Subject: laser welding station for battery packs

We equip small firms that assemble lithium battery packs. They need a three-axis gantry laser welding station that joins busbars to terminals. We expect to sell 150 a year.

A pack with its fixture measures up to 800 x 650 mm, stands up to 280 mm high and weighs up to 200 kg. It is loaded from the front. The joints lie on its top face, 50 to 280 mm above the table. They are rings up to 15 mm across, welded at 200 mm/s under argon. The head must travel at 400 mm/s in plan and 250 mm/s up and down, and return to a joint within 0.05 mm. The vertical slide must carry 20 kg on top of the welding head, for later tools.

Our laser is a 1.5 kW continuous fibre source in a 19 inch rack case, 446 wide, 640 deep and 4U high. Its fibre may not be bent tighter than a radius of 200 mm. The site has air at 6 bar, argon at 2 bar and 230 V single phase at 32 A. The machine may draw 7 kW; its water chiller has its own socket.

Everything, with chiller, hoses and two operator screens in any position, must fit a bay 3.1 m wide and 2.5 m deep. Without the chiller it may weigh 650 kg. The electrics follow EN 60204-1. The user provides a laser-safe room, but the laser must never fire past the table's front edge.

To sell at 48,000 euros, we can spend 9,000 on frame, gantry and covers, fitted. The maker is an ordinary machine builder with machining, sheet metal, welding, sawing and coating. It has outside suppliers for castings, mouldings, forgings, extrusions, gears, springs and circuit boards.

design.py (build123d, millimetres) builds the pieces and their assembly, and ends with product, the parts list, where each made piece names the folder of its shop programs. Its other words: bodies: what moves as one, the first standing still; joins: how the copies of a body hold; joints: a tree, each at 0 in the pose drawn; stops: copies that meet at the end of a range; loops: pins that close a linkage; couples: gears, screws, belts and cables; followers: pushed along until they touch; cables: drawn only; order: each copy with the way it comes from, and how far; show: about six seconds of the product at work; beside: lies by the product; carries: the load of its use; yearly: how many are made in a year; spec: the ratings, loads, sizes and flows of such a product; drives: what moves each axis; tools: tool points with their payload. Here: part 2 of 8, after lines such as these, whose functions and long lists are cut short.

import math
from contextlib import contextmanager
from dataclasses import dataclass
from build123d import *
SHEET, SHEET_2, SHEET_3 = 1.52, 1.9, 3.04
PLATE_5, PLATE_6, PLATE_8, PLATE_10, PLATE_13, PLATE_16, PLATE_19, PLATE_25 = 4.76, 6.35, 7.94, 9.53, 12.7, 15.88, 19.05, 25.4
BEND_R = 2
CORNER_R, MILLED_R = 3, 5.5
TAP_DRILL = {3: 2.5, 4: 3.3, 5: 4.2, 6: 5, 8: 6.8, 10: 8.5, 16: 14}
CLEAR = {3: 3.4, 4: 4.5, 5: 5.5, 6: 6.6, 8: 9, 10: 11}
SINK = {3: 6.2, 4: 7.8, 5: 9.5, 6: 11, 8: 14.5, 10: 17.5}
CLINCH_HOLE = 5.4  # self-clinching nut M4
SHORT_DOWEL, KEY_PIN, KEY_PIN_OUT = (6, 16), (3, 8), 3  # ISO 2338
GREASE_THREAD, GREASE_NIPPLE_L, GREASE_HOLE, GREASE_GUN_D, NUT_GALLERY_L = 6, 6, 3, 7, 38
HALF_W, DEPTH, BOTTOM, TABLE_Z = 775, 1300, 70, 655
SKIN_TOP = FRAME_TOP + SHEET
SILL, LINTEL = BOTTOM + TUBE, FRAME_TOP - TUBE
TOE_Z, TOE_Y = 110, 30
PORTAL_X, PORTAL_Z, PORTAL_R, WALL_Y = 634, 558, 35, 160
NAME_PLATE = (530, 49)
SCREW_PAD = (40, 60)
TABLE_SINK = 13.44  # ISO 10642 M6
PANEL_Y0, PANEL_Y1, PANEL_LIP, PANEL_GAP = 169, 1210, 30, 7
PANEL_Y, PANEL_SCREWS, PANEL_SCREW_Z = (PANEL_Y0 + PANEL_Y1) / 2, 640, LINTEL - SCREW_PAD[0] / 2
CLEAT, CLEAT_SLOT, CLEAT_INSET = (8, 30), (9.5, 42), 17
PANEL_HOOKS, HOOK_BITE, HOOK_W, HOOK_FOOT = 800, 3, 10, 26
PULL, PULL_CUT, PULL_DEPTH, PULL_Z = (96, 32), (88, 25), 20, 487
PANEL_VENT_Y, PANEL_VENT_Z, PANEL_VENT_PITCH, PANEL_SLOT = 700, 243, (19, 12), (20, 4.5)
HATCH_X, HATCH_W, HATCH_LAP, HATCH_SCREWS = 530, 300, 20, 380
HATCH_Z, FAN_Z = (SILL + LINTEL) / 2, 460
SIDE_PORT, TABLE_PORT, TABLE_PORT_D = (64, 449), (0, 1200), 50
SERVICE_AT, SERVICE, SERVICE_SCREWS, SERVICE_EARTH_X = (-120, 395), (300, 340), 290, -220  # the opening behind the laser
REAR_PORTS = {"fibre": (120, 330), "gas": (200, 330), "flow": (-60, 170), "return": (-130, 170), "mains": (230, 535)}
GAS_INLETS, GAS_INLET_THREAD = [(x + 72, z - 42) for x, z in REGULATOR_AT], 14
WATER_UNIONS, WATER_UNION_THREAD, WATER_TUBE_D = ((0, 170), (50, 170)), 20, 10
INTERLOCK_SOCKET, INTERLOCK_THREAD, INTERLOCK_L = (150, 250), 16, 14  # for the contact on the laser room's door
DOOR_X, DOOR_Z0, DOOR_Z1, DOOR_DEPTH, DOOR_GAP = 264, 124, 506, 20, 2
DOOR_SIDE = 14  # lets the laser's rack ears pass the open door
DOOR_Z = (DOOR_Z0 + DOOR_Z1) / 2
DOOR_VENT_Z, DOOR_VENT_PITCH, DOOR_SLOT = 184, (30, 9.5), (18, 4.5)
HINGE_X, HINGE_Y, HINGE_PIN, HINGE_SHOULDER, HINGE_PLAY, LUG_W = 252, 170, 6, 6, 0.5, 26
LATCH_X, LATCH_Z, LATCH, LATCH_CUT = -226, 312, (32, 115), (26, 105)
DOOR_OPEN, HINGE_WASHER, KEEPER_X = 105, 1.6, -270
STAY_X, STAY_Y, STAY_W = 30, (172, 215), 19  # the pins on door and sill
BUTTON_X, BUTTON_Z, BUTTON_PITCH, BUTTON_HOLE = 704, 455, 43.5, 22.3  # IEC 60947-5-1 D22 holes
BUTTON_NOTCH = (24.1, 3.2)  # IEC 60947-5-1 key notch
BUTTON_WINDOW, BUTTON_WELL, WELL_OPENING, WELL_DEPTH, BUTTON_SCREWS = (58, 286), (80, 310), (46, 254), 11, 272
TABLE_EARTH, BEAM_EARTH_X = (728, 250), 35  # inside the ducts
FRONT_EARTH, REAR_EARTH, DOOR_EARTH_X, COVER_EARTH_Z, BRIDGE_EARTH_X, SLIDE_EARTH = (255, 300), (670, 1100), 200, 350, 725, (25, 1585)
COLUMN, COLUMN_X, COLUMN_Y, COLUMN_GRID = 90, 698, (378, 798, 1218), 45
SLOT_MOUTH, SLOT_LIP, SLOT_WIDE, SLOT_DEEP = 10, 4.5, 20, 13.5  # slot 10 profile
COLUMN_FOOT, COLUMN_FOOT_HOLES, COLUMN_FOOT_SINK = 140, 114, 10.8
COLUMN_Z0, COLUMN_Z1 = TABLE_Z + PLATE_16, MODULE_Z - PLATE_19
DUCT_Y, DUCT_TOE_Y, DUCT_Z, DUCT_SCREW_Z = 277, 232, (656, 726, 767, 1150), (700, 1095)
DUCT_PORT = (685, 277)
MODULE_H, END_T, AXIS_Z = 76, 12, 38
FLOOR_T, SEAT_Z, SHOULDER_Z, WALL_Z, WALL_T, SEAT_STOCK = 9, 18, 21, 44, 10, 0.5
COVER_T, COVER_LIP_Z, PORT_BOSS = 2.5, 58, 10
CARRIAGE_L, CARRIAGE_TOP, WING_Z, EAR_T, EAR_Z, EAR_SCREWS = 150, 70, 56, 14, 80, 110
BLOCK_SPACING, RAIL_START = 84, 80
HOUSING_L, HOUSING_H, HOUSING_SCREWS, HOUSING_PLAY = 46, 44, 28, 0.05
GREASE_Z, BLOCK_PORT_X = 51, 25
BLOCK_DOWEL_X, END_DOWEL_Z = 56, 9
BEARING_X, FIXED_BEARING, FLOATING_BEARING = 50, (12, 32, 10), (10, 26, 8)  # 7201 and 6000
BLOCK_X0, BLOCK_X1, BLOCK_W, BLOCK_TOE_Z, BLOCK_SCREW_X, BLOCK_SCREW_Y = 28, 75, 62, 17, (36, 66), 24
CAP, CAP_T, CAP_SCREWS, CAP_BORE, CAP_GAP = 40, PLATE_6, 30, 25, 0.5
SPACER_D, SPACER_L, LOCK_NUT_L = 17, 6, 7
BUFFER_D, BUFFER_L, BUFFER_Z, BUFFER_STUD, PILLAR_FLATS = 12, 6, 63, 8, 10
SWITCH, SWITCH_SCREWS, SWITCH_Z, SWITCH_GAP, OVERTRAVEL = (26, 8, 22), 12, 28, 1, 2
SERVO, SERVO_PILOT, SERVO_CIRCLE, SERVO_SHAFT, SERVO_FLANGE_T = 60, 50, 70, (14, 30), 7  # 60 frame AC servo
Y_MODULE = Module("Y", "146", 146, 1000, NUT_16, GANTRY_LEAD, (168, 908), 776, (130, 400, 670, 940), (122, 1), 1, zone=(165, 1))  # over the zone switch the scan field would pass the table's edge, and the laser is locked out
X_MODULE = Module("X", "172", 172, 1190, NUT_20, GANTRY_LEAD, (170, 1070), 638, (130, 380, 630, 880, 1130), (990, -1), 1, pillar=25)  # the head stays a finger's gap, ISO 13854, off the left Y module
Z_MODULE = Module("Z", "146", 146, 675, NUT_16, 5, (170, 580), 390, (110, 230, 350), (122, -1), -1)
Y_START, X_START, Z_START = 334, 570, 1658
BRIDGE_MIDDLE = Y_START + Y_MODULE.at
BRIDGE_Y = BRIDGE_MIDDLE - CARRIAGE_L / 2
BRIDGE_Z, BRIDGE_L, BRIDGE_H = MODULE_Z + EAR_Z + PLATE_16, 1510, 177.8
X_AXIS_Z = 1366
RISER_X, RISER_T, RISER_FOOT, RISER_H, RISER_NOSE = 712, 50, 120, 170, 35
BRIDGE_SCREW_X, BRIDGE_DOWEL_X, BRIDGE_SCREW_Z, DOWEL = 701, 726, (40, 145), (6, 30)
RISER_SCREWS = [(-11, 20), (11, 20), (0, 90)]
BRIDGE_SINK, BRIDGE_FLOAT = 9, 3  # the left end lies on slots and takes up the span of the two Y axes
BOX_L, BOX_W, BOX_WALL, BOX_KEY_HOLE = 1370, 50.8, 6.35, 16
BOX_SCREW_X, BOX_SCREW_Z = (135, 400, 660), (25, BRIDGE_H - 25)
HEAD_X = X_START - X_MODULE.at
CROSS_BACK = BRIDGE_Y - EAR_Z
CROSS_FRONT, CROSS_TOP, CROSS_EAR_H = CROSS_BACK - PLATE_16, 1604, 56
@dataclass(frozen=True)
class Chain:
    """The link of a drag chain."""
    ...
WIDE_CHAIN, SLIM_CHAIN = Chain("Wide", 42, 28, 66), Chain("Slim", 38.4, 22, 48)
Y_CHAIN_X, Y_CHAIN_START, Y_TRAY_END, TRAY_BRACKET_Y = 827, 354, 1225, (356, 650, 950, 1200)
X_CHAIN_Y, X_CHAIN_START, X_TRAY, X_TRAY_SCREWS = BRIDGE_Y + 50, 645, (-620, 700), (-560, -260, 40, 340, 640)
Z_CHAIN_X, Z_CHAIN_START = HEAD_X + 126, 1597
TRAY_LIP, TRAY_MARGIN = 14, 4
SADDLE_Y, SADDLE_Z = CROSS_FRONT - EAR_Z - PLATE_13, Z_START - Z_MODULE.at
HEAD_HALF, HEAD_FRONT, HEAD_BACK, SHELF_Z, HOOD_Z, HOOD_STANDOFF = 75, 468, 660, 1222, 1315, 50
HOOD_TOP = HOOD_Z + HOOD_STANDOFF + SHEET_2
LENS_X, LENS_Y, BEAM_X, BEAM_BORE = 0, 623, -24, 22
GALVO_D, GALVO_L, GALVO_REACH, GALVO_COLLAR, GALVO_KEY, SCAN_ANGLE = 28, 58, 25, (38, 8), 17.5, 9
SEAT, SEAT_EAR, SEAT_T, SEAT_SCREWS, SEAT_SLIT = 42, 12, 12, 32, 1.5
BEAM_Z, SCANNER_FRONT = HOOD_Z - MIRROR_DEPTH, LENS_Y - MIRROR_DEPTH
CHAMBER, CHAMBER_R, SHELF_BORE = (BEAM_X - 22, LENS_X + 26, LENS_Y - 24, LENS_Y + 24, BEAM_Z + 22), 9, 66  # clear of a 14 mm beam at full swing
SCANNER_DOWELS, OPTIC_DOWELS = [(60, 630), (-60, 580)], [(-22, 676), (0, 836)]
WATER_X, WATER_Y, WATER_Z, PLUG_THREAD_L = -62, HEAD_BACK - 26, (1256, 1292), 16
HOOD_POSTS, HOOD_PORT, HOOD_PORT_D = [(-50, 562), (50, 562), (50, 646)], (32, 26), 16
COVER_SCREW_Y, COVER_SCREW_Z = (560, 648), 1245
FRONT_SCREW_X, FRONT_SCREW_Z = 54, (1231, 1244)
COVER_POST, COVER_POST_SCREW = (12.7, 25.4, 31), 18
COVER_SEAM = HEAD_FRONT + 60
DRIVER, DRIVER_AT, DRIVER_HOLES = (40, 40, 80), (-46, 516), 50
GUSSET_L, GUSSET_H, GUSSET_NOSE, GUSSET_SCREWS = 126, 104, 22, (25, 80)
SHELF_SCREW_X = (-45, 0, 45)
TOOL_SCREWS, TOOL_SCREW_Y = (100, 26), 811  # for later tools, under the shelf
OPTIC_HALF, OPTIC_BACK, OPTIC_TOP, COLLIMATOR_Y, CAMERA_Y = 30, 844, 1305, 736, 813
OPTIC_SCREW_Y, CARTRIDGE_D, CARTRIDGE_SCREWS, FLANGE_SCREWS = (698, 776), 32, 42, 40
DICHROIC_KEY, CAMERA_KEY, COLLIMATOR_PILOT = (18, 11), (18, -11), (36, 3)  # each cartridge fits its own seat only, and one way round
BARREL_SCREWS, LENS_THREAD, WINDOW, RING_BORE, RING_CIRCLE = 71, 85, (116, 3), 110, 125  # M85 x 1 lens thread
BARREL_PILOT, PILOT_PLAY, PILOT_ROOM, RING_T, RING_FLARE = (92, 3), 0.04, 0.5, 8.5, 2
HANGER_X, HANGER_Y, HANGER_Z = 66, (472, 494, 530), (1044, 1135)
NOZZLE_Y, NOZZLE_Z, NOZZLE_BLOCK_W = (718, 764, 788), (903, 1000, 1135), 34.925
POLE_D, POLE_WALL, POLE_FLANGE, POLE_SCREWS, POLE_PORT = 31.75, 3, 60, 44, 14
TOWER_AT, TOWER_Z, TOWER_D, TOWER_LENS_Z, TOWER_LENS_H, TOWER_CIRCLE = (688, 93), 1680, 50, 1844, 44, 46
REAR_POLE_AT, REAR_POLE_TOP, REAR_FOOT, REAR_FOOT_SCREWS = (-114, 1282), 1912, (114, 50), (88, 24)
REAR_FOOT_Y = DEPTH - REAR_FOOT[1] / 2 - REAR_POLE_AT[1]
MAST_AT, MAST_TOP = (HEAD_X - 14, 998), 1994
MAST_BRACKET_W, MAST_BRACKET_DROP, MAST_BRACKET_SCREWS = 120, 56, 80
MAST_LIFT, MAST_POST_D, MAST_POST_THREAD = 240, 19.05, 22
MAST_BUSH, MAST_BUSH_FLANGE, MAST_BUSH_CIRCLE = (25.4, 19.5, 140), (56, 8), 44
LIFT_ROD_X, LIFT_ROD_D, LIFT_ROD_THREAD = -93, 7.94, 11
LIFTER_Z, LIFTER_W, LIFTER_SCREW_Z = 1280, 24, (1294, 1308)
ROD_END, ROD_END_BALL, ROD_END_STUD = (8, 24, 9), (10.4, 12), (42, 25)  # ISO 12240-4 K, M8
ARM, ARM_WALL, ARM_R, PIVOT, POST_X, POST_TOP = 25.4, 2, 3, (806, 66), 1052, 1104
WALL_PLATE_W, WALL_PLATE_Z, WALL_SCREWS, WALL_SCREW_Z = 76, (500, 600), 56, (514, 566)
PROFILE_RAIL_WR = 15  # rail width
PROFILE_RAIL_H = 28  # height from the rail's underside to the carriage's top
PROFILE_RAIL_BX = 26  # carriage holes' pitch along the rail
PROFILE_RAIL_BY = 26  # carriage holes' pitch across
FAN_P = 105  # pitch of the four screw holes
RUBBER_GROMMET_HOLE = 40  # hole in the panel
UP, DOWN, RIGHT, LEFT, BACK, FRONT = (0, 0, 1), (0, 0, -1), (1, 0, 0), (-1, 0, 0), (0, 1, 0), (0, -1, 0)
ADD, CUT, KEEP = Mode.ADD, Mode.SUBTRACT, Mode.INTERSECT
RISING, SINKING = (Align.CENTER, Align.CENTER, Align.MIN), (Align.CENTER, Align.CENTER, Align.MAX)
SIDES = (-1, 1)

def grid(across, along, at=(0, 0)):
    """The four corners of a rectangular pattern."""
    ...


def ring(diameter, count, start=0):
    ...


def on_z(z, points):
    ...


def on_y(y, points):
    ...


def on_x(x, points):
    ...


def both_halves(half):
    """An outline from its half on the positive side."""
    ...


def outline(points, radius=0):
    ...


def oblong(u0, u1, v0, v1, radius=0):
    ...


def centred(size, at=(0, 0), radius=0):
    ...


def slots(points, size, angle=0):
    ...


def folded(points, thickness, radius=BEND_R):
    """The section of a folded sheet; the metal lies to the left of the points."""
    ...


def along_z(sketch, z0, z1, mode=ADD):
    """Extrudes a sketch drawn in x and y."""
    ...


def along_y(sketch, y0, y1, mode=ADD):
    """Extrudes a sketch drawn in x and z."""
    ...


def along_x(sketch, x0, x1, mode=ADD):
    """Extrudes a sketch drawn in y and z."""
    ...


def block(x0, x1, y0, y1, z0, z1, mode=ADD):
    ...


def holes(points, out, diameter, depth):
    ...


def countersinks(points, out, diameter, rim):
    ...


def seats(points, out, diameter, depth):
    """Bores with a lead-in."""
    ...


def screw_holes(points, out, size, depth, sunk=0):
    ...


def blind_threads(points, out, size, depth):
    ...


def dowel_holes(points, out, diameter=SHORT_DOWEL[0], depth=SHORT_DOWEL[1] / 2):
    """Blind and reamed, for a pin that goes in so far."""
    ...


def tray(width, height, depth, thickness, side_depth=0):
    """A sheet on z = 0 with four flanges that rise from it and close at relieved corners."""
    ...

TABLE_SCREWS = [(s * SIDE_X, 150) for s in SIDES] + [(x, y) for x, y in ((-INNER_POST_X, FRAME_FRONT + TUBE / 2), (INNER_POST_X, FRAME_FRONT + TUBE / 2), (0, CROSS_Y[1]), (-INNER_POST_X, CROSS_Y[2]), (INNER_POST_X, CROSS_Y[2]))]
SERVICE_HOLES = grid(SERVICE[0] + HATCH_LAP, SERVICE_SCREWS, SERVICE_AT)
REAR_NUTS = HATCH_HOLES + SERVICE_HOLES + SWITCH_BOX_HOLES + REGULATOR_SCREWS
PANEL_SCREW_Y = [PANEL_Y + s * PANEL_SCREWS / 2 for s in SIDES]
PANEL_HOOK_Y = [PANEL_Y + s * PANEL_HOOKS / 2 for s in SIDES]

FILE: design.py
def make_left_skin():
    with BuildPart() as skin:
        along_x(outline([(0, SKIN_TOP), (0, TOE_Z), (TOE_Y, BOTTOM), (DEPTH, BOTTOM), (DEPTH, SKIN_TOP)], 2), 0, SHEET)
        along_x(oblong(PANEL_Y0 - 1.5, PANEL_Y1 + 1.5, SILL - 1.5, LINTEL + 1.2, 1), 0, SHEET, CUT)
    return skin.part


WALL_HOLES = [(PIVOT[1] + s * WALL_SCREWS / 2, z) for s in SIDES for z in WALL_SCREW_Z]


def make_right_skin():
    with BuildPart() as skin:
        add(make_left_skin())
        holes(on_x(SHEET, [SIDE_PORT]), RIGHT, RUBBER_GROMMET_HOLE, SHEET)
        screw_holes(on_x(SHEET, WALL_HOLES), RIGHT, 6, SHEET)
    return skin.part


def make_rear_skin():
    with BuildPart() as skin:
        along_y(oblong(SHEET - HALF_W, HALF_W - SHEET, BOTTOM, SKIN_TOP, 2), -SHEET, 0)
        for s in SIDES:
            along_y(centred((HATCH_W, LINTEL - SILL), (s * HATCH_X, HATCH_Z), 10), -SHEET, 0, CUT)
        along_y(centred(SERVICE, SERVICE_AT, 10), -SHEET, 0, CUT)
        holes(on_y(0, REAR_NUTS), BACK, CLINCH_HOLE, SHEET)
        holes(on_y(0, REAR_PORTS.values()), BACK, RUBBER_GROMMET_HOLE, SHEET)
        holes(on_y(0, GAS_INLETS), BACK, GAS_INLET_THREAD + 0.5, SHEET)
        holes(on_y(0, WATER_UNIONS), BACK, WATER_UNION_THREAD + 0.5, SHEET)
        holes(on_y(0, [INTERLOCK_SOCKET]), BACK, INTERLOCK_THREAD + 0.5, SHEET)
    return skin.part


def make_rear_hatch():
    with BuildPart() as hatch:
        along_y(centred((HATCH_W + 2 * HATCH_LAP, LINTEL - SILL + 2 * HATCH_LAP), (0, HATCH_Z), 6), 0, SHEET)
        screw_holes(on_y(SHEET, grid(HATCH_W + HATCH_LAP, HATCH_SCREWS, (0, HATCH_Z))), BACK, 4, SHEET)
        screw_holes(on_y(SHEET, grid(FAN_P, FAN_P, (0, FAN_Z))), BACK, 4, SHEET)
        for row in range(-48, 49, 8):  # finger guard
            along_y(slots([(0, FAN_Z + row)], (2 * round(math.sqrt(56**2 - row**2)), 5)), 0, SHEET, CUT)
    return hatch.part


def make_service_hatch():
    """Opens on the laser's hoses, fibre and plugs."""
    with BuildPart() as hatch:
        along_y(centred([side + 2 * HATCH_LAP for side in SERVICE], SERVICE_AT, 6), 0, SHEET)
        screw_holes(on_y(SHEET, SERVICE_HOLES), BACK, 4, SHEET)
    return hatch.part


def make_side_panel():
    """With its two screws out it stays on two cleats and two hooks, until it is lifted by its pull; its vents leave a zigzag of plain metal."""
    zigzag = lambda i: 5 - 10 * abs((i + 17) % 14 / 7 - ((i + 17) % 14 > 7) * 2)
    field = [(i, j) for i in range(-20, 21) for j in range(-5, 6) if (i + j) % 2 and abs(j - zigzag(i)) > 1.1]
    with BuildPart() as panel:
        top, notch = LINTEL - PANEL_GAP, SCREW_PAD[1] / 2 + 5
        along_y(folded([(-PANEL_LIP, SILL), (0, SILL), (0, top), (-PANEL_LIP, top)], SHEET), PANEL_Y0, PANEL_Y1)
        along_x(slots([(PANEL_VENT_Y + i * PANEL_VENT_PITCH[0], PANEL_VENT_Z + j * PANEL_VENT_PITCH[1]) for i, j in field], PANEL_SLOT), -SHEET, SHEET, CUT)
        for y in PANEL_SCREW_Y:
            screw_holes([(0, y, PANEL_SCREW_Z)], RIGHT, 6, SHEET)
            block(-PANEL_LIP, 0, y - notch, y + notch, top - SHEET - BEND_R - 0.5, top, CUT)
            along_z(centred(CLEAT_SLOT, (-CLEAT_INSET, y), 2), SILL, SILL + SHEET, CUT)
        for y in PANEL_HOOK_Y:
            along_z(centred((CLEAT_SLOT[0], 2 * HOOK_W), (-CLEAT_INSET, y), 2), top - SHEET, top, CUT)
        along_x(centred(PULL_CUT, (PANEL_Y, PULL_Z), 2), -SHEET, 0, CUT)
    return panel.part


def make_name_plate():
    with BuildPart() as plate:
        along_z(centred(NAME_PLATE, radius=1), 0, SHEET)
    return plate.part


def make_door():
    """Lies on its face: x as in the product, y down, z inward."""
    along, rise = DOOR_VENT_PITCH
    vents = [(s * along * (0.5 + k + abs(row) / 2), DOOR_Z - DOOR_VENT_Z + row * rise) for s in SIDES for row in range(-4, 5) for k in range(5)]
    with BuildPart() as door:
        tray(2 * DOOR_X, DOOR_Z1 - DOOR_Z0, DOOR_DEPTH, SHEET, DOOR_SIDE)
        along_z(slots(vents, DOOR_SLOT), 0, SHEET, CUT)
        along_z(centred(LATCH_CUT, (LATCH_X, DOOR_Z - LATCH_Z), 1), 0, SHEET, CUT)
        holes([(HINGE_X, DOOR_Z - DOOR_Z0, HINGE_Y - WALL_Y)], BACK, HINGE_PIN + HINGE_PLAY, DOOR_Z1 - DOOR_Z0)
    return door.part


def make_hinge_lug():
    with BuildPart() as lug:
        along_z(oblong(-LUG_W / 2, LUG_W / 2, WALL_Y + SHEET - HINGE_Y, 10, 2), 0, PLATE_8)
        holes([(0, 0, PLATE_8)], UP, 5, PLATE_8)
    return lug.part


def make_stay_block():
    with BuildPart() as part:
        along_z(centred((LUG_W, PLATE_16)), 0, PLATE_16)
        holes([(0, 0, PLATE_16)], UP, 5, PLATE_16)
    return part.part


def make_door_stay():
    """Turns on the door and slides under the laser; the end of its slot stops the open door."""
    opened = Vector(HINGE_X, HINGE_Y) + Vector(STAY_X - HINGE_X, STAY_Y[0] - HINGE_Y).rotate(Axis.Z, DOOR_OPEN)
    near, far = STAY_Y[1] - STAY_Y[0] - HINGE_PIN, round((opened - Vector(STAY_X, STAY_Y[1])).length + HINGE_PIN / 2, 1)
    with BuildPart() as stay:
        along_z(slots([(0, far / 2)], (far + STAY_W, STAY_W), 90), 0, SHEET_3)
        holes([(0, 0, SHEET_3)], UP, HINGE_PIN + HINGE_PLAY, SHEET_3)
        along_z(slots([(0, (near + far) / 2)], (far - near, HINGE_PIN + HINGE_PLAY), 90), 0, SHEET_3, CUT)
    return stay.part


def make_door_keeper():
    with BuildPart() as keeper:
        along_x(outline([(SHEET, -25), (DOOR_DEPTH - 3, -25), (DOOR_DEPTH + 1, -10), (DOOR_DEPTH + 1, 10), (DOOR_DEPTH + 6, 10), (DOOR_DEPTH + 6, 20), (SHEET, 20)]), -PLATE_5, 0)
    return keeper.part


def make_button_well():
    with BuildPart() as well:
        tray(*BUTTON_WELL, WELL_DEPTH, SHEET_2)
        along_z(centred(WELL_OPENING, radius=CORNER_R), 0, SHEET_2, CUT)
        holes([(0, s * BUTTON_SCREWS / 2, SHEET_2) for s in SIDES], UP, CLINCH_HOLE, SHEET_2)
    return well.part


BUTTON_ROW = [BUTTON_PITCH * (2.5 - k) for k in range(6)]


def make_button_plate():
    with BuildPart() as plate:
        along_z(centred((BUTTON_WINDOW[0] - 1, BUTTON_WINDOW[1] - 1), radius=CORNER_R), -SHEET_2, 0)
        holes([(0, y, 0) for y in BUTTON_ROW], UP, BUTTON_HOLE, SHEET_2)
        for y in BUTTON_ROW[1:]:
            block(BUTTON_HOLE / 2 - BUTTON_NOTCH[0], 0, y - BUTTON_NOTCH[1] / 2, y + BUTTON_NOTCH[1] / 2, -SHEET_2, 0, CUT)
        screw_holes([(0, s * BUTTON_SCREWS / 2, 0) for s in SIDES], UP, 4, SHEET_2)
    return plate.part


COLUMNS = [(s * COLUMN_X, y) for s in SIDES for y in COLUMN_Y]
TABLE_PORTS = [TABLE_PORT, *[(s * DUCT_PORT[0], DUCT_PORT[1]) for s in SIDES]]
REAR_FOOT_HOLES = grid(*REAR_FOOT_SCREWS, (0, REAR_FOOT_Y))


def make_table():
    with BuildPart() as table:
        along_z(oblong(3 - HALF_W, HALF_W - 3, 3, DEPTH, 6), -PLATE_13, 0)
        screw_holes(on_z(0, TABLE_SCREWS), UP, 6, PLATE_13)
        countersinks(on_z(0, TABLE_SCREWS), UP, CLEAR[6], TABLE_SINK)
        screw_holes([p for at in COLUMNS for p in on_z(0, grid(COLUMN_FOOT_HOLES, COLUMN_FOOT_HOLES, at))], UP, 8, PLATE_13)
        holes(on_z(0, [TABLE_EARTH]), UP, 5, PLATE_13)
        holes(on_z(0, grid(POLE_SCREWS, POLE_SCREWS, TOWER_AT) + [(REAR_POLE_AT[0] + x, REAR_POLE_AT[1] + y) for x, y in REAR_FOOT_HOLES]), UP, 6, PLATE_13)
        holes(on_z(0, [TOWER_AT]), UP, POLE_PORT, PLATE_13)
        holes(on_z(0, TABLE_PORTS), UP, TABLE_PORT_D, PLATE_13)
    return table.part


# Columns

COLUMN_CORES = grid(COLUMN_GRID, COLUMN_GRID)


def quartered(points):
    """A quarter of an outline, repeated round the origin."""
    return [p for c, s in ((1, 0), (0, 1), (-1, 0), (0, -1)) for p in [(c * x - s * y, s * x + c * y) for x, y in points]]


def column_section():
    """The outline and the voids of the slotted profile."""
    face, lip, floor = COLUMN / 2, COLUMN / 2 - SLOT_LIP, COLUMN / 2 - SLOT_DEEP
    flank = [(face, SLOT_MOUTH / 2), (lip, SLOT_MOUTH / 2), (lip, SLOT_WIDE / 2), (floor + 5.5, SLOT_WIDE / 2), (floor, SLOT_MOUTH / 2 - 0.5)]
    slot = [*[(x, -y) for x, y in flank], *reversed(flank)]
    side = [(face - 0.9, 0.9 - face), (face, 3 - face), *[(x, y + s * COLUMN_GRID / 2) for s in SIDES for x, y in slot], (face, face - 3)]
    cross = quartered([(20, -9), (face - 4, -9), (face - 4, 9), (20, 9)])
    corners = quartered([(face - 9.5, face - 9.5), (face - 3, face - 9.5), (face - 3, face - 3), (face - 9.5, face - 3)])
    return quartered(side), [cross, *[corners[k : k + 4] for k in range(0, 16, 4)]]


def make_column():
    rim, voids = column_section()
    length = COLUMN_Z1 - COLUMN_Z0
    with BuildPart() as column:
        along_z(outline(rim), 0, length)
        for void in voids:
            along_z(outline(void), 0, length, CUT)
        holes(on_z(length, COLUMN_CORES), UP, TAP_DRILL[10], length)
        holes(on_z(length, COLUMN_CORES), UP, 10, 25)
        holes(on_z(0, COLUMN_CORES), DOWN, 10, 25)
    return column.part


def make_column_foot():
    with BuildPart() as foot:
        along_z(centred((COLUMN_FOOT, COLUMN_FOOT), radius=CORNER_R), 0, PLATE_16)
        screw_holes(on_z(0, COLUMN_CORES), DOWN, 10, PLATE_16, 10.5)
        screw_holes(on_z(PLATE_16, grid(COLUMN_FOOT_HOLES, COLUMN_FOOT_HOLES)), UP, 8, PLATE_16, COLUMN_FOOT_SINK)
    return foot.part


TRAY_HOLES = [(Y_MODULE.half - 13, y + s * 12) for y in TRAY_BRACKET_Y for s in SIDES]


def make_beam_plate():
    with BuildPart() as beam:
        along_z(oblong(-Y_MODULE.half, Y_MODULE.half, Y_START - END_T, Y_START + Y_MODULE.length + END_T, CORNER_R), -PLATE_19, 0)
        screw_holes([(u, y + v, 0) for y in COLUMN_Y for u, v in COLUMN_CORES], UP, 10, PLATE_19, 11)
        holes([(v, Y_START + u, 0) for u, v in Y_MODULE.fixing_holes], UP, 6, PLATE_19)
        holes(on_z(0, TRAY_HOLES), UP, 6, PLATE_19)
        blind_threads([(s * BEAM_EARTH_X, Y_START - END_T, -PLATE_19 / 2) for s in SIDES], FRONT, 5, 11)
    return beam.part


DUCT_FRONT = [(DUCT_Y, DUCT_Z[3]), (DUCT_Y, DUCT_Z[2]), (DUCT_TOE_Y, DUCT_Z[1]), (DUCT_TOE_Y, DUCT_Z[0])]
DUCT_HOLES = [(COLUMN_Y[0] - COLUMN_GRID / 2, z) for z in DUCT_SCREW_Z]


def make_duct_front():
    with BuildPart() as front:
        along_x(folded(DUCT_FRONT, SHEET), -COLUMN / 2, COLUMN / 2)
    return front.part


def make_duct_cheek():
    back, foot = COLUMN_Y[0] - COLUMN / 2 + 5, COLUMN_Y[0] - COLUMN_FOOT / 2 - 2
    tabs = [p for y, z in DUCT_HOLES for p in ((back, z - 15), (y + 10, z - 15), (y + 10, z + 15), (back, z + 15))]
    with BuildPart() as cheek:
        along_x(outline([*DUCT_FRONT, (foot, DUCT_Z[0]), (foot, COLUMN_Z0 + 2), (back, COLUMN_Z0 + 2), *tabs, (back, DUCT_Z[3])], 2), 0, SHEET)
        screw_holes(on_x(SHEET, DUCT_HOLES), RIGHT, 5, SHEET)
    return cheek.part


# Linear modules

BLOCK_HOLES = [(x, s * BLOCK_SCREW_Y) for x in BLOCK_SCREW_X for s in SIDES]
BLOCK_DOWELS = [(BLOCK_DOWEL_X, s * BLOCK_SCREW_Y) for s in SIDES]
GREASE_X = [s * (BLOCK_SPACING / 2 - BLOCK_PORT_X) for s in SIDES]
CAP_HOLES = grid(CAP_SCREWS, CAP_SCREWS, (0, AXIS_Z))
SERVO_HOLES = ring(SERVO_CIRCLE, 4, 45)
CARRIAGE_Z = SEAT_Z + PROFILE_RAIL_H
HOUSING_TOP = AXIS_Z + HOUSING_H / 2


def trough_section(module, stock=0):
    """As extruded, floor and rail seats have stock on them."""
    half, rail = module.half, module.rail_y
    slot = [(half, 8.9), (half - 1.8, 8.9), (half - 1.8, 7), (half - 5, 7), (half - 5, 15), (half - 1.8, 15), (half - 1.8, 13.1), (half, 13.1)]
    score = [(half, 19), (half - 1.5, 20.5), (half, 22)]
    shoulder = rail + PROFILE_RAIL_WR / 2 - stock
    inside = [(half - WALL_T, WALL_Z), (half - WALL_T, SHOULDER_Z), (shoulder, SHOULDER_Z), (shoulder, SEAT_Z + stock), (module.floor_y, SEAT_Z + stock), (module.floor_y, FLOOR_T + stock)]
    return both_halves([(half, 0), *slot, *score, (half, WALL_Z), *inside])


def switch_holes(module):
    return [((x + s * SWITCH_SCREWS / 2, side * module.half, SWITCH_Z), (0, side, 0)) for x, side in module.switches for s in SIDES]

def trough(module):
    with BuildPart() as part:
        along_x(outline(trough_section(module)), 0, module.length)
        blind_threads([(x, s * module.rail_y, SEAT_Z) for x in module.rail_holes for s in SIDES], UP, 4, 9)
        screw_holes(on_z(FLOOR_T, module.fixing_holes), UP, 6, FLOOR_T)
        holes(on_z(FLOOR_T, BLOCK_HOLES), UP, 6, FLOOR_T)
        holes(on_z(FLOOR_T, BLOCK_DOWELS), UP, SHORT_DOWEL[0], FLOOR_T)
        for x, out in ((0, LEFT), (module.length, RIGHT)):
            blind_threads(on_x(x, module.trough_ports), out, 4, 11)
            holes(on_x(x, module.end_dowels), out, SHORT_DOWEL[0], SHORT_DOWEL[1] / 2 + 1)
        for point, out in switch_holes(module):
            holes([point], out, 3, WALL_T)
    return part.part


def cover_section(module):
    half, under = module.half, MODULE_H - COVER_T
    boss = MODULE_H - PORT_BOSS - 0.5
    return both_halves([(half - PORT_BOSS, under), (half - PORT_BOSS, boss), (half - COVER_T, boss), (half - COVER_T, COVER_LIP_Z), (half, COVER_LIP_Z), (half, MODULE_H - 2), (half - 2, MODULE_H)])


def cover(module):
    with BuildPart() as part:
        along_x(outline(cover_section(module)), 0, module.length)
        blind_threads(on_x(0, module.cover_ports), LEFT, 4, 11)
        blind_threads(on_x(module.length, module.cover_ports), RIGHT, 4, 11)
    return part.part


def motor_plate(module):
    with BuildPart() as plate:
        along_x(oblong(-module.half, module.half, 0, MODULE_H, 2), -END_T, 0)
        seats([(-END_T, 0, AXIS_Z)], LEFT, SERVO_PILOT, END_T)
        holes([(-END_T, y, AXIS_Z + z) for y, z in SERVO_HOLES], LEFT, 5, END_T)
        screw_holes(on_x(-END_T, module.trough_ports + module.cover_ports), LEFT, 4, END_T, 4.4)
        holes(on_x(-END_T, module.end_dowels), LEFT, SHORT_DOWEL[0], END_T)
    return plate.part


def end_plate(module):
    with BuildPart() as plate:
        along_x(oblong(-module.half, module.half, 0, MODULE_H, 2), 0, END_T)
        seats([(END_T, 0, AXIS_Z)], RIGHT, FLOATING_BEARING[1], END_T)
        holes([(END_T, 0, BUFFER_Z)], RIGHT, 4, END_T)
        screw_holes(on_x(END_T, module.trough_ports + module.cover_ports), RIGHT, 4, END_T, 4.4)
        holes(on_x(END_T, module.end_dowels), RIGHT, SHORT_DOWEL[0], END_T)
    return plate.part


def guide_holes(module):
    return [p for at in grid(BLOCK_SPACING, 2 * module.rail_y) for p in grid(PROFILE_RAIL_BX, PROFILE_RAIL_BY, at)]


def housing_holes(module):
    return grid(HOUSING_SCREWS, module.nut.housing - 10)


def ear_holes(module):
    return grid(EAR_SCREWS, 2 * module.ear_y)


def nut_holes(module):
    return [(y, AXIS_Z + z) for y, z in ring(module.nut.circle, 4, 45)]


def carriage_channels(module):
    """The tunnel for the nut housing, and the groove in which the cover's lip runs."""
    return module.nut.housing / 2 + HOUSING_PLAY, module.half - PORT_BOSS - 1, module.half + 1


def grease_galleries(module):
    """From each side of the carriage to above a guide block: mouth, side and depth."""
    return [((x, s * module.span / 2, GREASE_Z), s, module.span / 2 - module.rail_y + 2) for x in GREASE_X for s in SIDES]


def nut_gallery(module):
    """From the housing's side through the crown of its bore: mouth, side and depth."""
    return (0, module.nut.housing / 2, GREASE_Z), 1, NUT_GALLERY_L


def grease_way(mouth, side, depth):
    holes([mouth], (0, side, 0), GREASE_THREAD, GREASE_NIPPLE_L + 2)
    holes([mouth], (0, side, 0), TAP_DRILL[GREASE_THREAD], depth)


def carriage(module):
    tunnel, inner, outer = carriage_channels(module)
    edge = module.span / 2
    with BuildPart() as part:
        half = [(tunnel, HOUSING_TOP), (tunnel, CARRIAGE_Z), (edge, CARRIAGE_Z), (edge, EAR_Z), (outer, EAR_Z), (outer, WING_Z), (inner, WING_Z), (inner, CARRIAGE_TOP)]
        along_x(outline(both_halves(half)), -CARRIAGE_L / 2, CARRIAGE_L / 2)
        screw_holes(on_z(CARRIAGE_TOP, guide_holes(module)), UP, 4, CARRIAGE_TOP - CARRIAGE_Z, 8)
        screw_holes(on_z(CARRIAGE_TOP, housing_holes(module)), UP, 5, CARRIAGE_TOP - HOUSING_TOP, 5.2)
        blind_threads(on_z(EAR_Z, ear_holes(module)), UP, 6, 14)
        for gallery in grease_galleries(module):
            grease_way(*gallery)
        holes([(x, s * module.rail_y, CARRIAGE_Z) for x in GREASE_X for s in SIDES], DOWN, GREASE_HOLE, GREASE_Z - CARRIAGE_Z)
        holes([(0, edge, GREASE_Z)], BACK, GREASE_GUN_D, edge - tunnel)  # the grease gun's way to the nut housing
    return part.part


def nut_housing(module):
    with BuildPart() as housing:
        along_x(centred((module.nut.housing, HOUSING_H), (0, AXIS_Z), 1), -HOUSING_L / 2, HOUSING_L / 2)
        seats([(-HOUSING_L / 2, 0, AXIS_Z)], LEFT, module.nut.body, HOUSING_L)
        blind_threads(on_x(-HOUSING_L / 2, nut_holes(module)), LEFT, module.nut.bolt, 13)
        blind_threads(on_z(HOUSING_TOP, housing_holes(module)), UP, 5, 10)
        grease_way(*nut_gallery(module))
    return housing.part


def make_bearing_block():
    """The bearing pair stands proud of the face, so that the cap clamps its outer rings."""
    face = BEARING_X + CAP_GAP
    with BuildPart() as part:
        along_x(oblong(-BLOCK_W / 2, BLOCK_W / 2, FLOOR_T, CARRIAGE_TOP), BLOCK_X0, BLOCK_X1)
        block(BLOCK_X0, face, -BLOCK_W / 2, BLOCK_W / 2, BLOCK_TOE_Z, CARRIAGE_TOP, CUT)
        seats([(face, 0, AXIS_Z)], LEFT, FIXED_BEARING[1], 2 * FIXED_BEARING[2] - CAP_GAP)
        holes([(face, 0, AXIS_Z)], LEFT, CAP_BORE, BLOCK_X1 - face)
        blind_threads(on_x(face, CAP_HOLES), LEFT, 4, 9)
        blind_threads([(BLOCK_X1, 0, BUFFER_Z)], RIGHT, 4, 10)
        screw_holes(on_z(BLOCK_TOE_Z, BLOCK_HOLES[:2]), UP, 6, BLOCK_TOE_Z - FLOOR_T)
        screw_holes(on_z(CARRIAGE_TOP, BLOCK_HOLES[2:]), UP, 6, CARRIAGE_TOP - FLOOR_T, 29)
        dowel_holes(on_z(FLOOR_T, BLOCK_DOWELS), DOWN)
    return part.part


def make_bearing_cap():
    with BuildPart() as cap:
        along_z(centred((CAP, CAP), radius=CORNER_R), 0, CAP_T)
        holes([(0, 0, CAP_T)], UP, CAP_BORE, CAP_T)
        screw_holes(on_z(CAP_T, grid(CAP_SCREWS, CAP_SCREWS)), UP, 4, CAP_T)
    return cap.part


SPACER_BORE = FIXED_BEARING[0] + 0.1


def sleeve(diameter, bore, length):
    with BuildPart() as part:
        Cylinder(diameter / 2, length, align=RISING)
        chamfer(part.edges().filter_by(GeomType.CIRCLE), 0.3)
        holes([(0, 0, length)], UP, bore, length)
    return part.part


def make_bearing_spacer():
    return sleeve(SPACER_D, SPACER_BORE, SPACER_L)


def make_y_trough():
    return trough(Y_MODULE)


def make_x_trough():
    return trough(X_MODULE)


def make_z_trough():
    return trough(Z_MODULE)


def make_y_cover():
    return cover(Y_MODULE)


def make_x_cover():
    return cover(X_MODULE)


def make_z_cover():
    return cover(Z_MODULE)


def make_motor_plate_146():
    return motor_plate(Y_MODULE)


def make_motor_plate_172():
    return motor_plate(X_MODULE)


def make_end_plate_146():
    return end_plate(Y_MODULE)


def make_end_plate_172():
    return end_plate(X_MODULE)


def make_carriage_146():
    return carriage(Y_MODULE)


def make_carriage_172():
    return carriage(X_MODULE)


def make_nut_housing_146():
    return nut_housing(Y_MODULE)


def make_nut_housing_172():
    return nut_housing(X_MODULE)


# Drag chains: x along the fixed run from its first pin, z toward the moving run


@dataclass(frozen=True)
class Run:
    """A drag chain as laid: links in the fixed run, joints in the bend, links in the moving run, and the joints that ever bend."""

    axis: str
    chain: Chain
    frame: Location
    fixed: int
    bend: int
    moving: int
    live: range

    def turns(self, rolled=0):
        """The angle at each pin once the bend has rolled on by so many links."""
        first = self.fixed + rolled
        return [180 / self.bend * max(0, min(1, k + 1 - first, first + self.bend - k)) for k in range(self.fixed + self.bend + self.moving)]

    def pins(self, rolled=0):
        x, z, angle, pins = 0, 0, 0, []
        for turn in self.turns(rolled):
            angle += turn
            pins.append((x, z, angle))
            x, z = x + self.chain.pitch * math.cos(math.radians(angle)), z + self.chain.pitch * math.sin(math.radians(angle))
        return pins

    @property
    def places(self):
        return [self.frame * Location((x, 0, z), (0, -angle, 0)) for x, z, angle in self.pins()]

    def screws(self, end):
        """Where the fixed (0) or the moving (-1) end link is screwed to its seat."""
        way = 1 if end else -1
        return [tuple((self.places[end] * Pos(way * self.chain.reach, s * self.chain.screws / 2, way * self.chain.foot)).position) for s in SIDES]


Y_RUN = Run("y", WIDE_CHAIN, Location(Plane((Y_CHAIN_X, Y_CHAIN_START, COLUMN_Z1 + SHEET + WIDE_CHAIN.foot), BACK, UP)), 20, 5, 3, range(12, 27))
X_RUN = Run("x", WIDE_CHAIN, Location(Plane((X_CHAIN_START, X_CHAIN_Y, BRIDGE_Z + BRIDGE_H + SHEET_2 + WIDE_CHAIN.foot), LEFT, UP)), 24, 4, 7, range(14, 34))
Z_RUN = Run("z", SLIM_CHAIN, Location(Plane((Z_CHAIN_X, CROSS_FRONT - SLIM_CHAIN.foot, Z_CHAIN_START), UP, FRONT)), 6, 4, 14, range(3, 14))
CHAIN_ARM_HOLES = [(Y_MODULE.ear_y - 8, s * 25) for s in SIDES]
Y_TRAY_X = (Y_CHAIN_X - WIDE_CHAIN.width / 2 - TRAY_MARGIN, Y_CHAIN_X + WIDE_CHAIN.width / 2 + TRAY_MARGIN)


def make_y_tray():
    with BuildPart() as part:
        along_y(folded([(Y_TRAY_X[1], SHEET - TRAY_LIP), (Y_TRAY_X[1], SHEET), (Y_TRAY_X[0], SHEET)], SHEET), Y_CHAIN_START - WIDE_CHAIN.pitch - 4, Y_TRAY_END)
        screw_holes([(x, y, SHEET) for x, y, _ in Y_RUN.screws(0)], UP, 4, SHEET)
    return part.part


def make_tray_bracket():
    with BuildPart() as bracket:
        along_z(oblong(COLUMN / 2 + 3, Y_TRAY_X[1] - COLUMN_X - 10, -22, 22, CORNER_R), -PLATE_5, 0)
        screw_holes([(x, y - TRAY_BRACKET_Y[0], 0) for x, y in TRAY_HOLES[:2]], UP, 6, PLATE_5)
    return bracket.part


def make_chain_arm():
    x0, x1, y = COLUMN_X + Y_MODULE.ear_y - 20, COLUMN_X + Y_MODULE.span / 2, Y_RUN.screws(-1)[0][1]
    with BuildPart() as arm:
        along_z(outline([(x0, y - 12), (Y_TRAY_X[1] - 4, y - 12), (Y_TRAY_X[1] - 4, y + 14), (x1, y + 14), (x1, BRIDGE_MIDDLE + 38), (x0, BRIDGE_MIDDLE + 38)], MILLED_R), 0, PLATE_16)
        screw_holes([(COLUMN_X + u, BRIDGE_MIDDLE + v, PLATE_16) for u, v in CHAIN_ARM_HOLES], UP, 6, PLATE_16, 6.4)
        holes([(x, y, PLATE_16) for x, y, _ in Y_RUN.screws(-1)], UP, 4, PLATE_16)
    return arm.part


def make_x_tray():
    back = X_CHAIN_Y + WIDE_CHAIN.width / 2
    with BuildPart() as part:
        along_x(folded([(back, SHEET_2 - TRAY_LIP), (back, SHEET_2), (BRIDGE_Y + 1, SHEET_2)], SHEET_2), *X_TRAY)
        screw_holes([(x, BRIDGE_Y + 10, SHEET_2) for x in X_TRAY_SCREWS], UP, 5, SHEET_2)
        screw_holes([(x, y, SHEET_2) for x, y, _ in X_RUN.screws(0)], UP, 4, SHEET_2)
    return part.part


# Bridge and cross slide


def y_saddle(side):
    with BuildPart() as saddle:
        along_z(centred((Y_MODULE.span, CARRIAGE_L), radius=CORNER_R), 0, PLATE_16)
        screw_holes([(v, u, PLATE_16) for u, v in ear_holes(Y_MODULE)], UP, 6, PLATE_16, 6.4)
        screw_holes([(side * (RISER_X - COLUMN_X) + x, y + PLATE_25 - CARRIAGE_L / 2, 0) for x, y in RISER_SCREWS], DOWN, 8, PLATE_16, 8.4)
        if side > 0:
            holes(on_z(PLATE_16, CHAIN_ARM_HOLES), UP, 6, PLATE_16)
    return saddle.part


def make_left_saddle():
    return y_saddle(-1)


def make_right_saddle():
    return y_saddle(1)


def riser(side):
    with BuildPart() as part:
        along_x(outline([(0, 0), (RISER_FOOT, 0), (RISER_FOOT, RISER_NOSE), (RISER_NOSE, RISER_H), (0, RISER_H)]), -RISER_T / 2, RISER_T / 2)
        blind_threads(on_z(0, RISER_SCREWS), DOWN, 8, 16)
        blind_threads([(side * (BRIDGE_SCREW_X - RISER_X), 0, z) for z in BRIDGE_SCREW_Z], FRONT, 8, 17)
        if side > 0:
            dowel_holes([(BRIDGE_DOWEL_X - RISER_X, 0, z) for z in BRIDGE_SCREW_Z], FRONT, DOWEL[0], 9)
    return part.part


def make_left_riser():
    return riser(-1)


def make_right_riser():
    return riser(1)


BOX_HOLES = [(s * x, z) for s in SIDES for x in BOX_SCREW_X for z in BOX_SCREW_Z]
BRIDGE_SLOTS = [(SINK[8], BRIDGE_SINK), (CLEAR[8], PLATE_25)]


def make_bridge_plate():
    with BuildPart() as plate:
        along_x(oblong(0, PLATE_25, 0, BRIDGE_H), -BRIDGE_L / 2, BRIDGE_L / 2)
        screw_holes([(BRIDGE_SCREW_X, 0, z) for z in BRIDGE_SCREW_Z], FRONT, 8, PLATE_25, BRIDGE_SINK)
        for width, depth in BRIDGE_SLOTS:
            along_y(slots([(-BRIDGE_SCREW_X, z) for z in BRIDGE_SCREW_Z], (width + 2 * BRIDGE_FLOAT, width)), 0, depth, CUT)
        blind_threads(on_y(PLATE_25, BOX_HOLES), BACK, 8, 16)
        holes([(s * BRIDGE_DOWEL_X, 0, z) for s in SIDES for z in BRIDGE_SCREW_Z], FRONT, DOWEL[0], PLATE_25)
        blind_threads([(X_START - u, 0, X_AXIS_Z - BRIDGE_Z + v) for u, v in X_MODULE.fixing_holes], FRONT, 6, 14)
        blind_threads([(x, 10, BRIDGE_H) for x in (*X_TRAY_SCREWS, BRIDGE_EARTH_X)], UP, 5, 11)
    return plate.part


def make_bridge_box():
    """A closed section behind the plate, against the twist of the overhung head; a key reaches its screws through the back wall."""
    with BuildPart() as box:
        along_x(oblong(0, BOX_W, 0, BRIDGE_H), -BOX_L / 2, BOX_L / 2)
        along_x(oblong(BOX_WALL, BOX_W - BOX_WALL, BOX_WALL, BRIDGE_H - BOX_WALL), -BOX_L / 2, BOX_L / 2, CUT)
        screw_holes(on_y(0, BOX_HOLES), FRONT, 8, BOX_WALL)
        holes(on_y(BOX_W, BOX_HOLES), BACK, BOX_KEY_HOLE, BOX_WALL)
        blind_threads([(x, y - BRIDGE_Y - PLATE_25, BRIDGE_H) for x, y, _ in X_RUN.screws(0)], UP, 4, 7)
    return box.part


MAST_BRACKET_Z = X_RUN.screws(-1)[0][2]
MAST_FOOT_Z = MAST_BRACKET_Z + MAST_BUSH_FLANGE[1]
LIFT_ROD_AT = (LIFT_ROD_X, CROSS_FRONT + PLATE_16 / 2)
ROD_END_Z = LIFTER_Z + BUFFER_L + MAST_LIFT + ROD_END_BALL[1] / 2
MAST_BRACKET_HOLES = [(s * MAST_BRACKET_SCREWS / 2, MAST_BRACKET_Z - drop) for s in SIDES for drop in (MAST_BRACKET_DROP - 10, MAST_BRACKET_DROP - 26)]
CHAIN_EAR_X = Z_CHAIN_X - HEAD_X + SLIM_CHAIN.width / 2


def make_cross_plate():
    half, low = CARRIAGE_L / 2, X_AXIS_Z - X_MODULE.span / 2 - 2
    with BuildPart() as plate:
        along_y(outline([(-half, low), (half, low), (half, CROSS_TOP - CROSS_EAR_H), (CHAIN_EAR_X, CROSS_TOP - CROSS_EAR_H), (CHAIN_EAR_X, CROSS_TOP), (-half, CROSS_TOP)], MILLED_R), 0, PLATE_16)
        screw_holes([(u, 0, X_AXIS_Z + v) for u, v in ear_holes(X_MODULE)], FRONT, 6, PLATE_16, 6.4)
        holes(on_y(0, [(v, Z_START - u) for u, v in Z_MODULE.fixing_holes] + MAST_BRACKET_HOLES), FRONT, 6, PLATE_16)
        holes([(x - HEAD_X, 0, z) for x, _, z in Z_RUN.screws(0)], FRONT, 4, PLATE_16)
        holes(on_y(0, [SLIDE_EARTH]), FRONT, 5, PLATE_16)
        blind_threads([(-half, PLATE_16 / 2, ROD_END_Z)], LEFT, ROD_END[0], ROD_END_STUD[1] + 1)
    return plate.part


def make_mast_bracket():
    with BuildPart() as bracket:
        section = [(X_CHAIN_Y + WIDE_CHAIN.width / 2, MAST_BRACKET_Z), (CROSS_BACK, MAST_BRACKET_Z), (CROSS_BACK, MAST_BRACKET_Z - MAST_BRACKET_DROP)]
        along_x(folded(section, PLATE_6, 6.5), -MAST_BRACKET_W / 2, MAST_BRACKET_W / 2)
        along_z(oblong(-MAST_BRACKET_W, 14, X_CHAIN_Y - WIDE_CHAIN.width / 2 - 4, DEPTH, 5), MAST_BRACKET_Z - PLATE_6, MAST_BRACKET_Z, CUT)
        screw_holes(on_y(CROSS_BACK, MAST_BRACKET_HOLES), FRONT, 6, PLATE_6)
        screw_holes([(MAST_AT[0] - HEAD_X, MAST_AT[1], MAST_BRACKET_Z)], UP, 10, PLATE_6)
        holes([(x - HEAD_X, y, z) for x, y, z in X_RUN.screws(-1)], UP, 4, PLATE_6)
    return bracket.part


# Scan head

SHELF_UNDER = SHELF_Z - PLATE_13
GUSSET_X = HEAD_HALF - PLATE_10 / 2 - 2
NOZZLE_CHEEK_X = [LENS_X + s * (NOZZLE_BLOCK_W + PLATE_10) / 2 for s in SIDES]
SHELF_END_HOLES = [(x, SHELF_Z - PLATE_13 / 2) for x in SHELF_SCREW_X]
GUSSET_BACK_HOLES = [(s * GUSSET_X, SHELF_Z + rise) for s in SIDES for rise in GUSSET_SCREWS]
GUSSET_FOOT_HOLES = [(s * GUSSET_X, SADDLE_Y - run) for s in SIDES for run in GUSSET_SCREWS]
SCANNER_HOLES = [(x, y) for x in (-48, 62) for y in (SCANNER_FRONT + 9, HEAD_BACK - 9)]
OPTIC_HOLES = [(BEAM_X + s * (OPTIC_HALF - 8), y) for s in SIDES for y in OPTIC_SCREW_Y]
BARREL_HOLES = grid(BARREL_SCREWS, BARREL_SCREWS)
RING_HOLES = ring(RING_CIRCLE, 4)
HANGER_HOLES = [(s * HANGER_X, y) for s in SIDES for y in (HANGER_Y[0] + 6, HANGER_Y[1] - 6)]
NOZZLE_HOLES = [(x, y) for x in NOZZLE_CHEEK_X for y in (NOZZLE_Y[0] + 12, NOZZLE_Y[2] - 28)]
DRIVER_SCREWS = [(DRIVER_AT[0], DRIVER_AT[1] + s * DRIVER_HOLES / 2) for s in SIDES]
SEAT_HOLES = grid(SEAT_SCREWS, SEAT_SCREWS)
SCANNER_HALF, Z_SADDLE_HALF = HEAD_HALF - SHEET_2, Z_MODULE.span / 2 + 2
MIRROR_BLOCK_PINS = [(BEAM_X + x, y) for x, y in OPTIC_DOWELS]
SHELF_DOWELS = SCANNER_DOWELS + MIRROR_BLOCK_PINS
COVER_POST_HOLE = (FRONT_SCREW_X, HEAD_FRONT + SHEET_2 + COVER_POST_SCREW)
LIFTER_HOLES = [(SADDLE_Y + PLATE_13 / 2, z) for z in LIFTER_SCREW_Z]
TOOL_HOLES = grid(*TOOL_SCREWS, (0, TOOL_SCREW_Y))
CARTRIDGES = {"Dichroic mirror": (COLLIMATOR_Y, DICHROIC_KEY), "Camera mirror": (CAMERA_Y, CAMERA_KEY)}
CARTRIDGE_PINS = [(y + u, BEAM_Z + v) for y, (u, v) in CARTRIDGES.values()]
CARTRIDGE_HOLES = [(y + s * CARTRIDGE_SCREWS / 2, BEAM_Z) for y, _ in CARTRIDGES.values() for s in SIDES]


def make_z_saddle():
    half, high, ear = Z_SADDLE_HALF, CARRIAGE_L / 2, Z_RUN.screws(-1)[0][2]
    with BuildPart() as saddle:
        rim = [(-half, SADDLE_Z - high), (half, SADDLE_Z - high), (half, ear - 14), (CHAIN_EAR_X, ear - 14), (CHAIN_EAR_X, ear + 14), (half, ear + 14), (half, SADDLE_Z + high), (-half, SADDLE_Z + high)]
        along_y(outline(rim, MILLED_R), SADDLE_Y, SADDLE_Y + PLATE_13)
        screw_holes([(v, SADDLE_Y, SADDLE_Z + u) for u, v in ear_holes(Z_MODULE)], FRONT, 6, PLATE_13, 6.4)
        screw_holes(on_y(SADDLE_Y + PLATE_13, SHELF_END_HOLES + GUSSET_BACK_HOLES), BACK, 5, PLATE_13, 5.4)
        holes([(x - HEAD_X, SADDLE_Y, z) for x, _, z in Z_RUN.screws(-1)], FRONT, 4, PLATE_13)
        blind_threads(on_x(-half, LIFTER_HOLES), LEFT, 4, 11)
    return saddle.part


def make_mast_lifter():
    """Reaches back under the mast's lift rod, so that the mast rises with the head and the fibre keeps its radius."""
    low, high = LIFTER_Z - LIFTER_W, LIFTER_SCREW_Z[1] + 8
    front = SADDLE_Y - 2
    with BuildPart() as lifter:
        along_x(outline([(front, low), (CROSS_BACK, low), (CROSS_BACK, LIFTER_Z), (front + LIFTER_W, LIFTER_Z), (front + LIFTER_W, high), (front, high)], 2), -PLATE_6, 0)
        screw_holes(on_x(0, LIFTER_HOLES), RIGHT, 4, PLATE_6)
    return lifter.part


def make_head_shelf():
    with BuildPart() as shelf:
        along_z(oblong(-HEAD_HALF, HEAD_HALF, HEAD_FRONT, SADDLE_Y, CORNER_R), SHELF_UNDER, SHELF_Z)
        holes([(LENS_X, LENS_Y, SHELF_Z)], UP, SHELF_BORE, PLATE_13)
        seats([(LENS_X, LENS_Y, SHELF_UNDER)], DOWN, BARREL_PILOT[0], BARREL_PILOT[1] + PILOT_ROOM)
        holes(on_z(SHELF_Z, SHELF_DOWELS), UP, SHORT_DOWEL[0], PLATE_13)
        screw_holes(on_z(SHELF_UNDER, [COVER_POST_HOLE]), DOWN, 4, PLATE_13, 4.4)
        holes([(LENS_X + x, LENS_Y + y, SHELF_Z) for x, y in BARREL_HOLES], UP, 4, PLATE_13)
        holes(on_z(SHELF_Z, DRIVER_SCREWS), UP, 3, PLATE_13)
        screw_holes(on_z(SHELF_UNDER, SCANNER_HOLES + OPTIC_HOLES + GUSSET_FOOT_HOLES), DOWN, 5, PLATE_13, 5.4)
        screw_holes(on_z(SHELF_Z, HANGER_HOLES + NOZZLE_HOLES), UP, 4, PLATE_13, 4.4)
        blind_threads(on_y(SADDLE_Y, SHELF_END_HOLES), BACK, 5, 11)
        blind_threads(on_z(SHELF_UNDER, TOOL_HOLES), DOWN, 6, 8)
    return shelf.part


def make_head_gusset():
    with BuildPart() as gusset:
        along_x(outline([(0, 0), (0, GUSSET_H), (-GUSSET_NOSE, GUSSET_H), (-GUSSET_L, GUSSET_NOSE / 2), (-GUSSET_L, 0)]), -PLATE_10 / 2, PLATE_10 / 2)
        blind_threads([(0, 0, rise) for rise in GUSSET_SCREWS], BACK, 5, 11)
        blind_threads([(0, -run, 0) for run in GUSSET_SCREWS], DOWN, 5, 11)
    return gusset.part


def make_scanner_block():
    with BuildPart() as part:
        block(-SCANNER_HALF, SCANNER_HALF, SCANNER_FRONT, HEAD_BACK, SHELF_Z, HOOD_Z)
        along_z(oblong(*CHAMBER[:4], CHAMBER_R), SHELF_Z, CHAMBER[4], CUT)
        holes([(BEAM_X, HEAD_BACK, BEAM_Z)], BACK, BEAM_BORE, HEAD_BACK - CHAMBER[3])
        seats([(BEAM_X, LENS_Y, HOOD_Z)], UP, GALVO_D, HOOD_Z - CHAMBER[4])
        seats([(LENS_X, SCANNER_FRONT, BEAM_Z)], FRONT, GALVO_D, CHAMBER[2] - SCANNER_FRONT)
        blind_threads([(BEAM_X + x, LENS_Y + y, HOOD_Z) for x, y in SEAT_HOLES] + on_z(HOOD_Z, HOOD_POSTS), UP, 3, 10)
        blind_threads([(LENS_X + x, SCANNER_FRONT, BEAM_Z + z) for x, z in SEAT_HOLES], FRONT, 3, 10)
        blind_threads(on_z(SHELF_Z, SCANNER_HOLES), DOWN, 5, 11)
        dowel_holes(on_z(SHELF_Z, SCANNER_DOWELS), DOWN)
        for s in SIDES:
            blind_threads([(s * SCANNER_HALF, y, COVER_SCREW_Z) for y in COVER_SCREW_Y], (s, 0, 0), 4, 8)
        ports = [(WATER_X, HEAD_BACK, z) for z in WATER_Z]  # cooling water: in, up and out, with a plug on top
        holes(ports, BACK, 5, 6)
        holes(ports, BACK, TAP_DRILL[5], HEAD_BACK - WATER_Y + 2)
        holes([(WATER_X, WATER_Y, HOOD_Z)], UP, 10, PLUG_THREAD_L)
        holes([(WATER_X, WATER_Y, HOOD_Z)], UP, TAP_DRILL[10], HOOD_Z - WATER_Z[0] + 3)
    return part.part


def make_galvanometer_seat():
    with BuildPart() as seat:
        along_z(oblong(-SEAT / 2, SEAT / 2 + SEAT_EAR, -SEAT / 2, SEAT / 2), 0, SEAT_T)
        seats([(0, 0, SEAT_T)], UP, GALVO_D, SEAT_T)
        screw_holes(on_z(SEAT_T, SEAT_HOLES), UP, 3, SEAT_T)
        dowel_holes([(-GALVO_KEY, 0, SEAT_T)], UP, KEY_PIN[0], KEY_PIN[1] - KEY_PIN_OUT)
        holes([((SEAT + SEAT_EAR) / 2, -SEAT / 2, SEAT_T / 2)], FRONT, 4, SEAT / 2)
        screw_holes([((SEAT + SEAT_EAR) / 2, SEAT / 2, SEAT_T / 2)], BACK, 4, SEAT / 2, 11)
        block(0, SEAT, -SEAT_SLIT / 2, SEAT_SLIT / 2, 0, SEAT_T, CUT)
    return seat.part


def make_scanner_cover():
    with BuildPart() as part:
        along_z(folded([(-HEAD_HALF, COVER_SEAM), (-HEAD_HALF, HEAD_FRONT), (HEAD_HALF, HEAD_FRONT), (HEAD_HALF, HEAD_BACK)], SHEET_2), SHELF_Z + 0.5, HOOD_Z)
        screw_holes([(HEAD_HALF, y, COVER_SCREW_Z) for y in COVER_SCREW_Y], RIGHT, 4, SHEET_2)
        screw_holes([(FRONT_SCREW_X, HEAD_FRONT, z) for z in FRONT_SCREW_Z], FRONT, 3, SHEET_2)
    return part.part


def make_cover_post():
    width, depth, height = COVER_POST
    with BuildPart() as post:
        block(-width / 2, width / 2, 0, depth, 0, height)
        blind_threads([(0, 0, z - SHELF_Z) for z in FRONT_SCREW_Z], FRONT, 3, 7)
        blind_threads([(0, COVER_POST_SCREW, 0)], DOWN, 4, 10)
    return post.part

def make_scanner_side():
    with BuildPart() as part:
        along_x(oblong(COVER_SEAM + 0.5, HEAD_BACK, SHELF_Z + 0.5, HOOD_Z, 1), -HEAD_HALF, -SCANNER_HALF)
        screw_holes([(-HEAD_HALF, y, COVER_SCREW_Z) for y in COVER_SCREW_Y], LEFT, 4, SHEET_2)
    return part.part


HOOD_Y = (HEAD_FRONT + HEAD_BACK) / 2


def make_scanner_hood():
    """Lies on its top: x as in the product, y forward, z down."""
    with BuildPart() as hood:
        tray(2 * HEAD_HALF, HEAD_BACK - HEAD_FRONT, HOOD_TOP - HOOD_Z - 0.5, SHEET_2)
        screw_holes([(x, HOOD_Y - y, SHEET_2) for x, y in HOOD_POSTS], UP, 3, SHEET_2)
        holes([(HOOD_PORT[0], HOOD_Y - HEAD_BACK, HOOD_PORT[1])], FRONT, HOOD_PORT_D, SHEET_2)  # the scanner's cable
    return hood.part
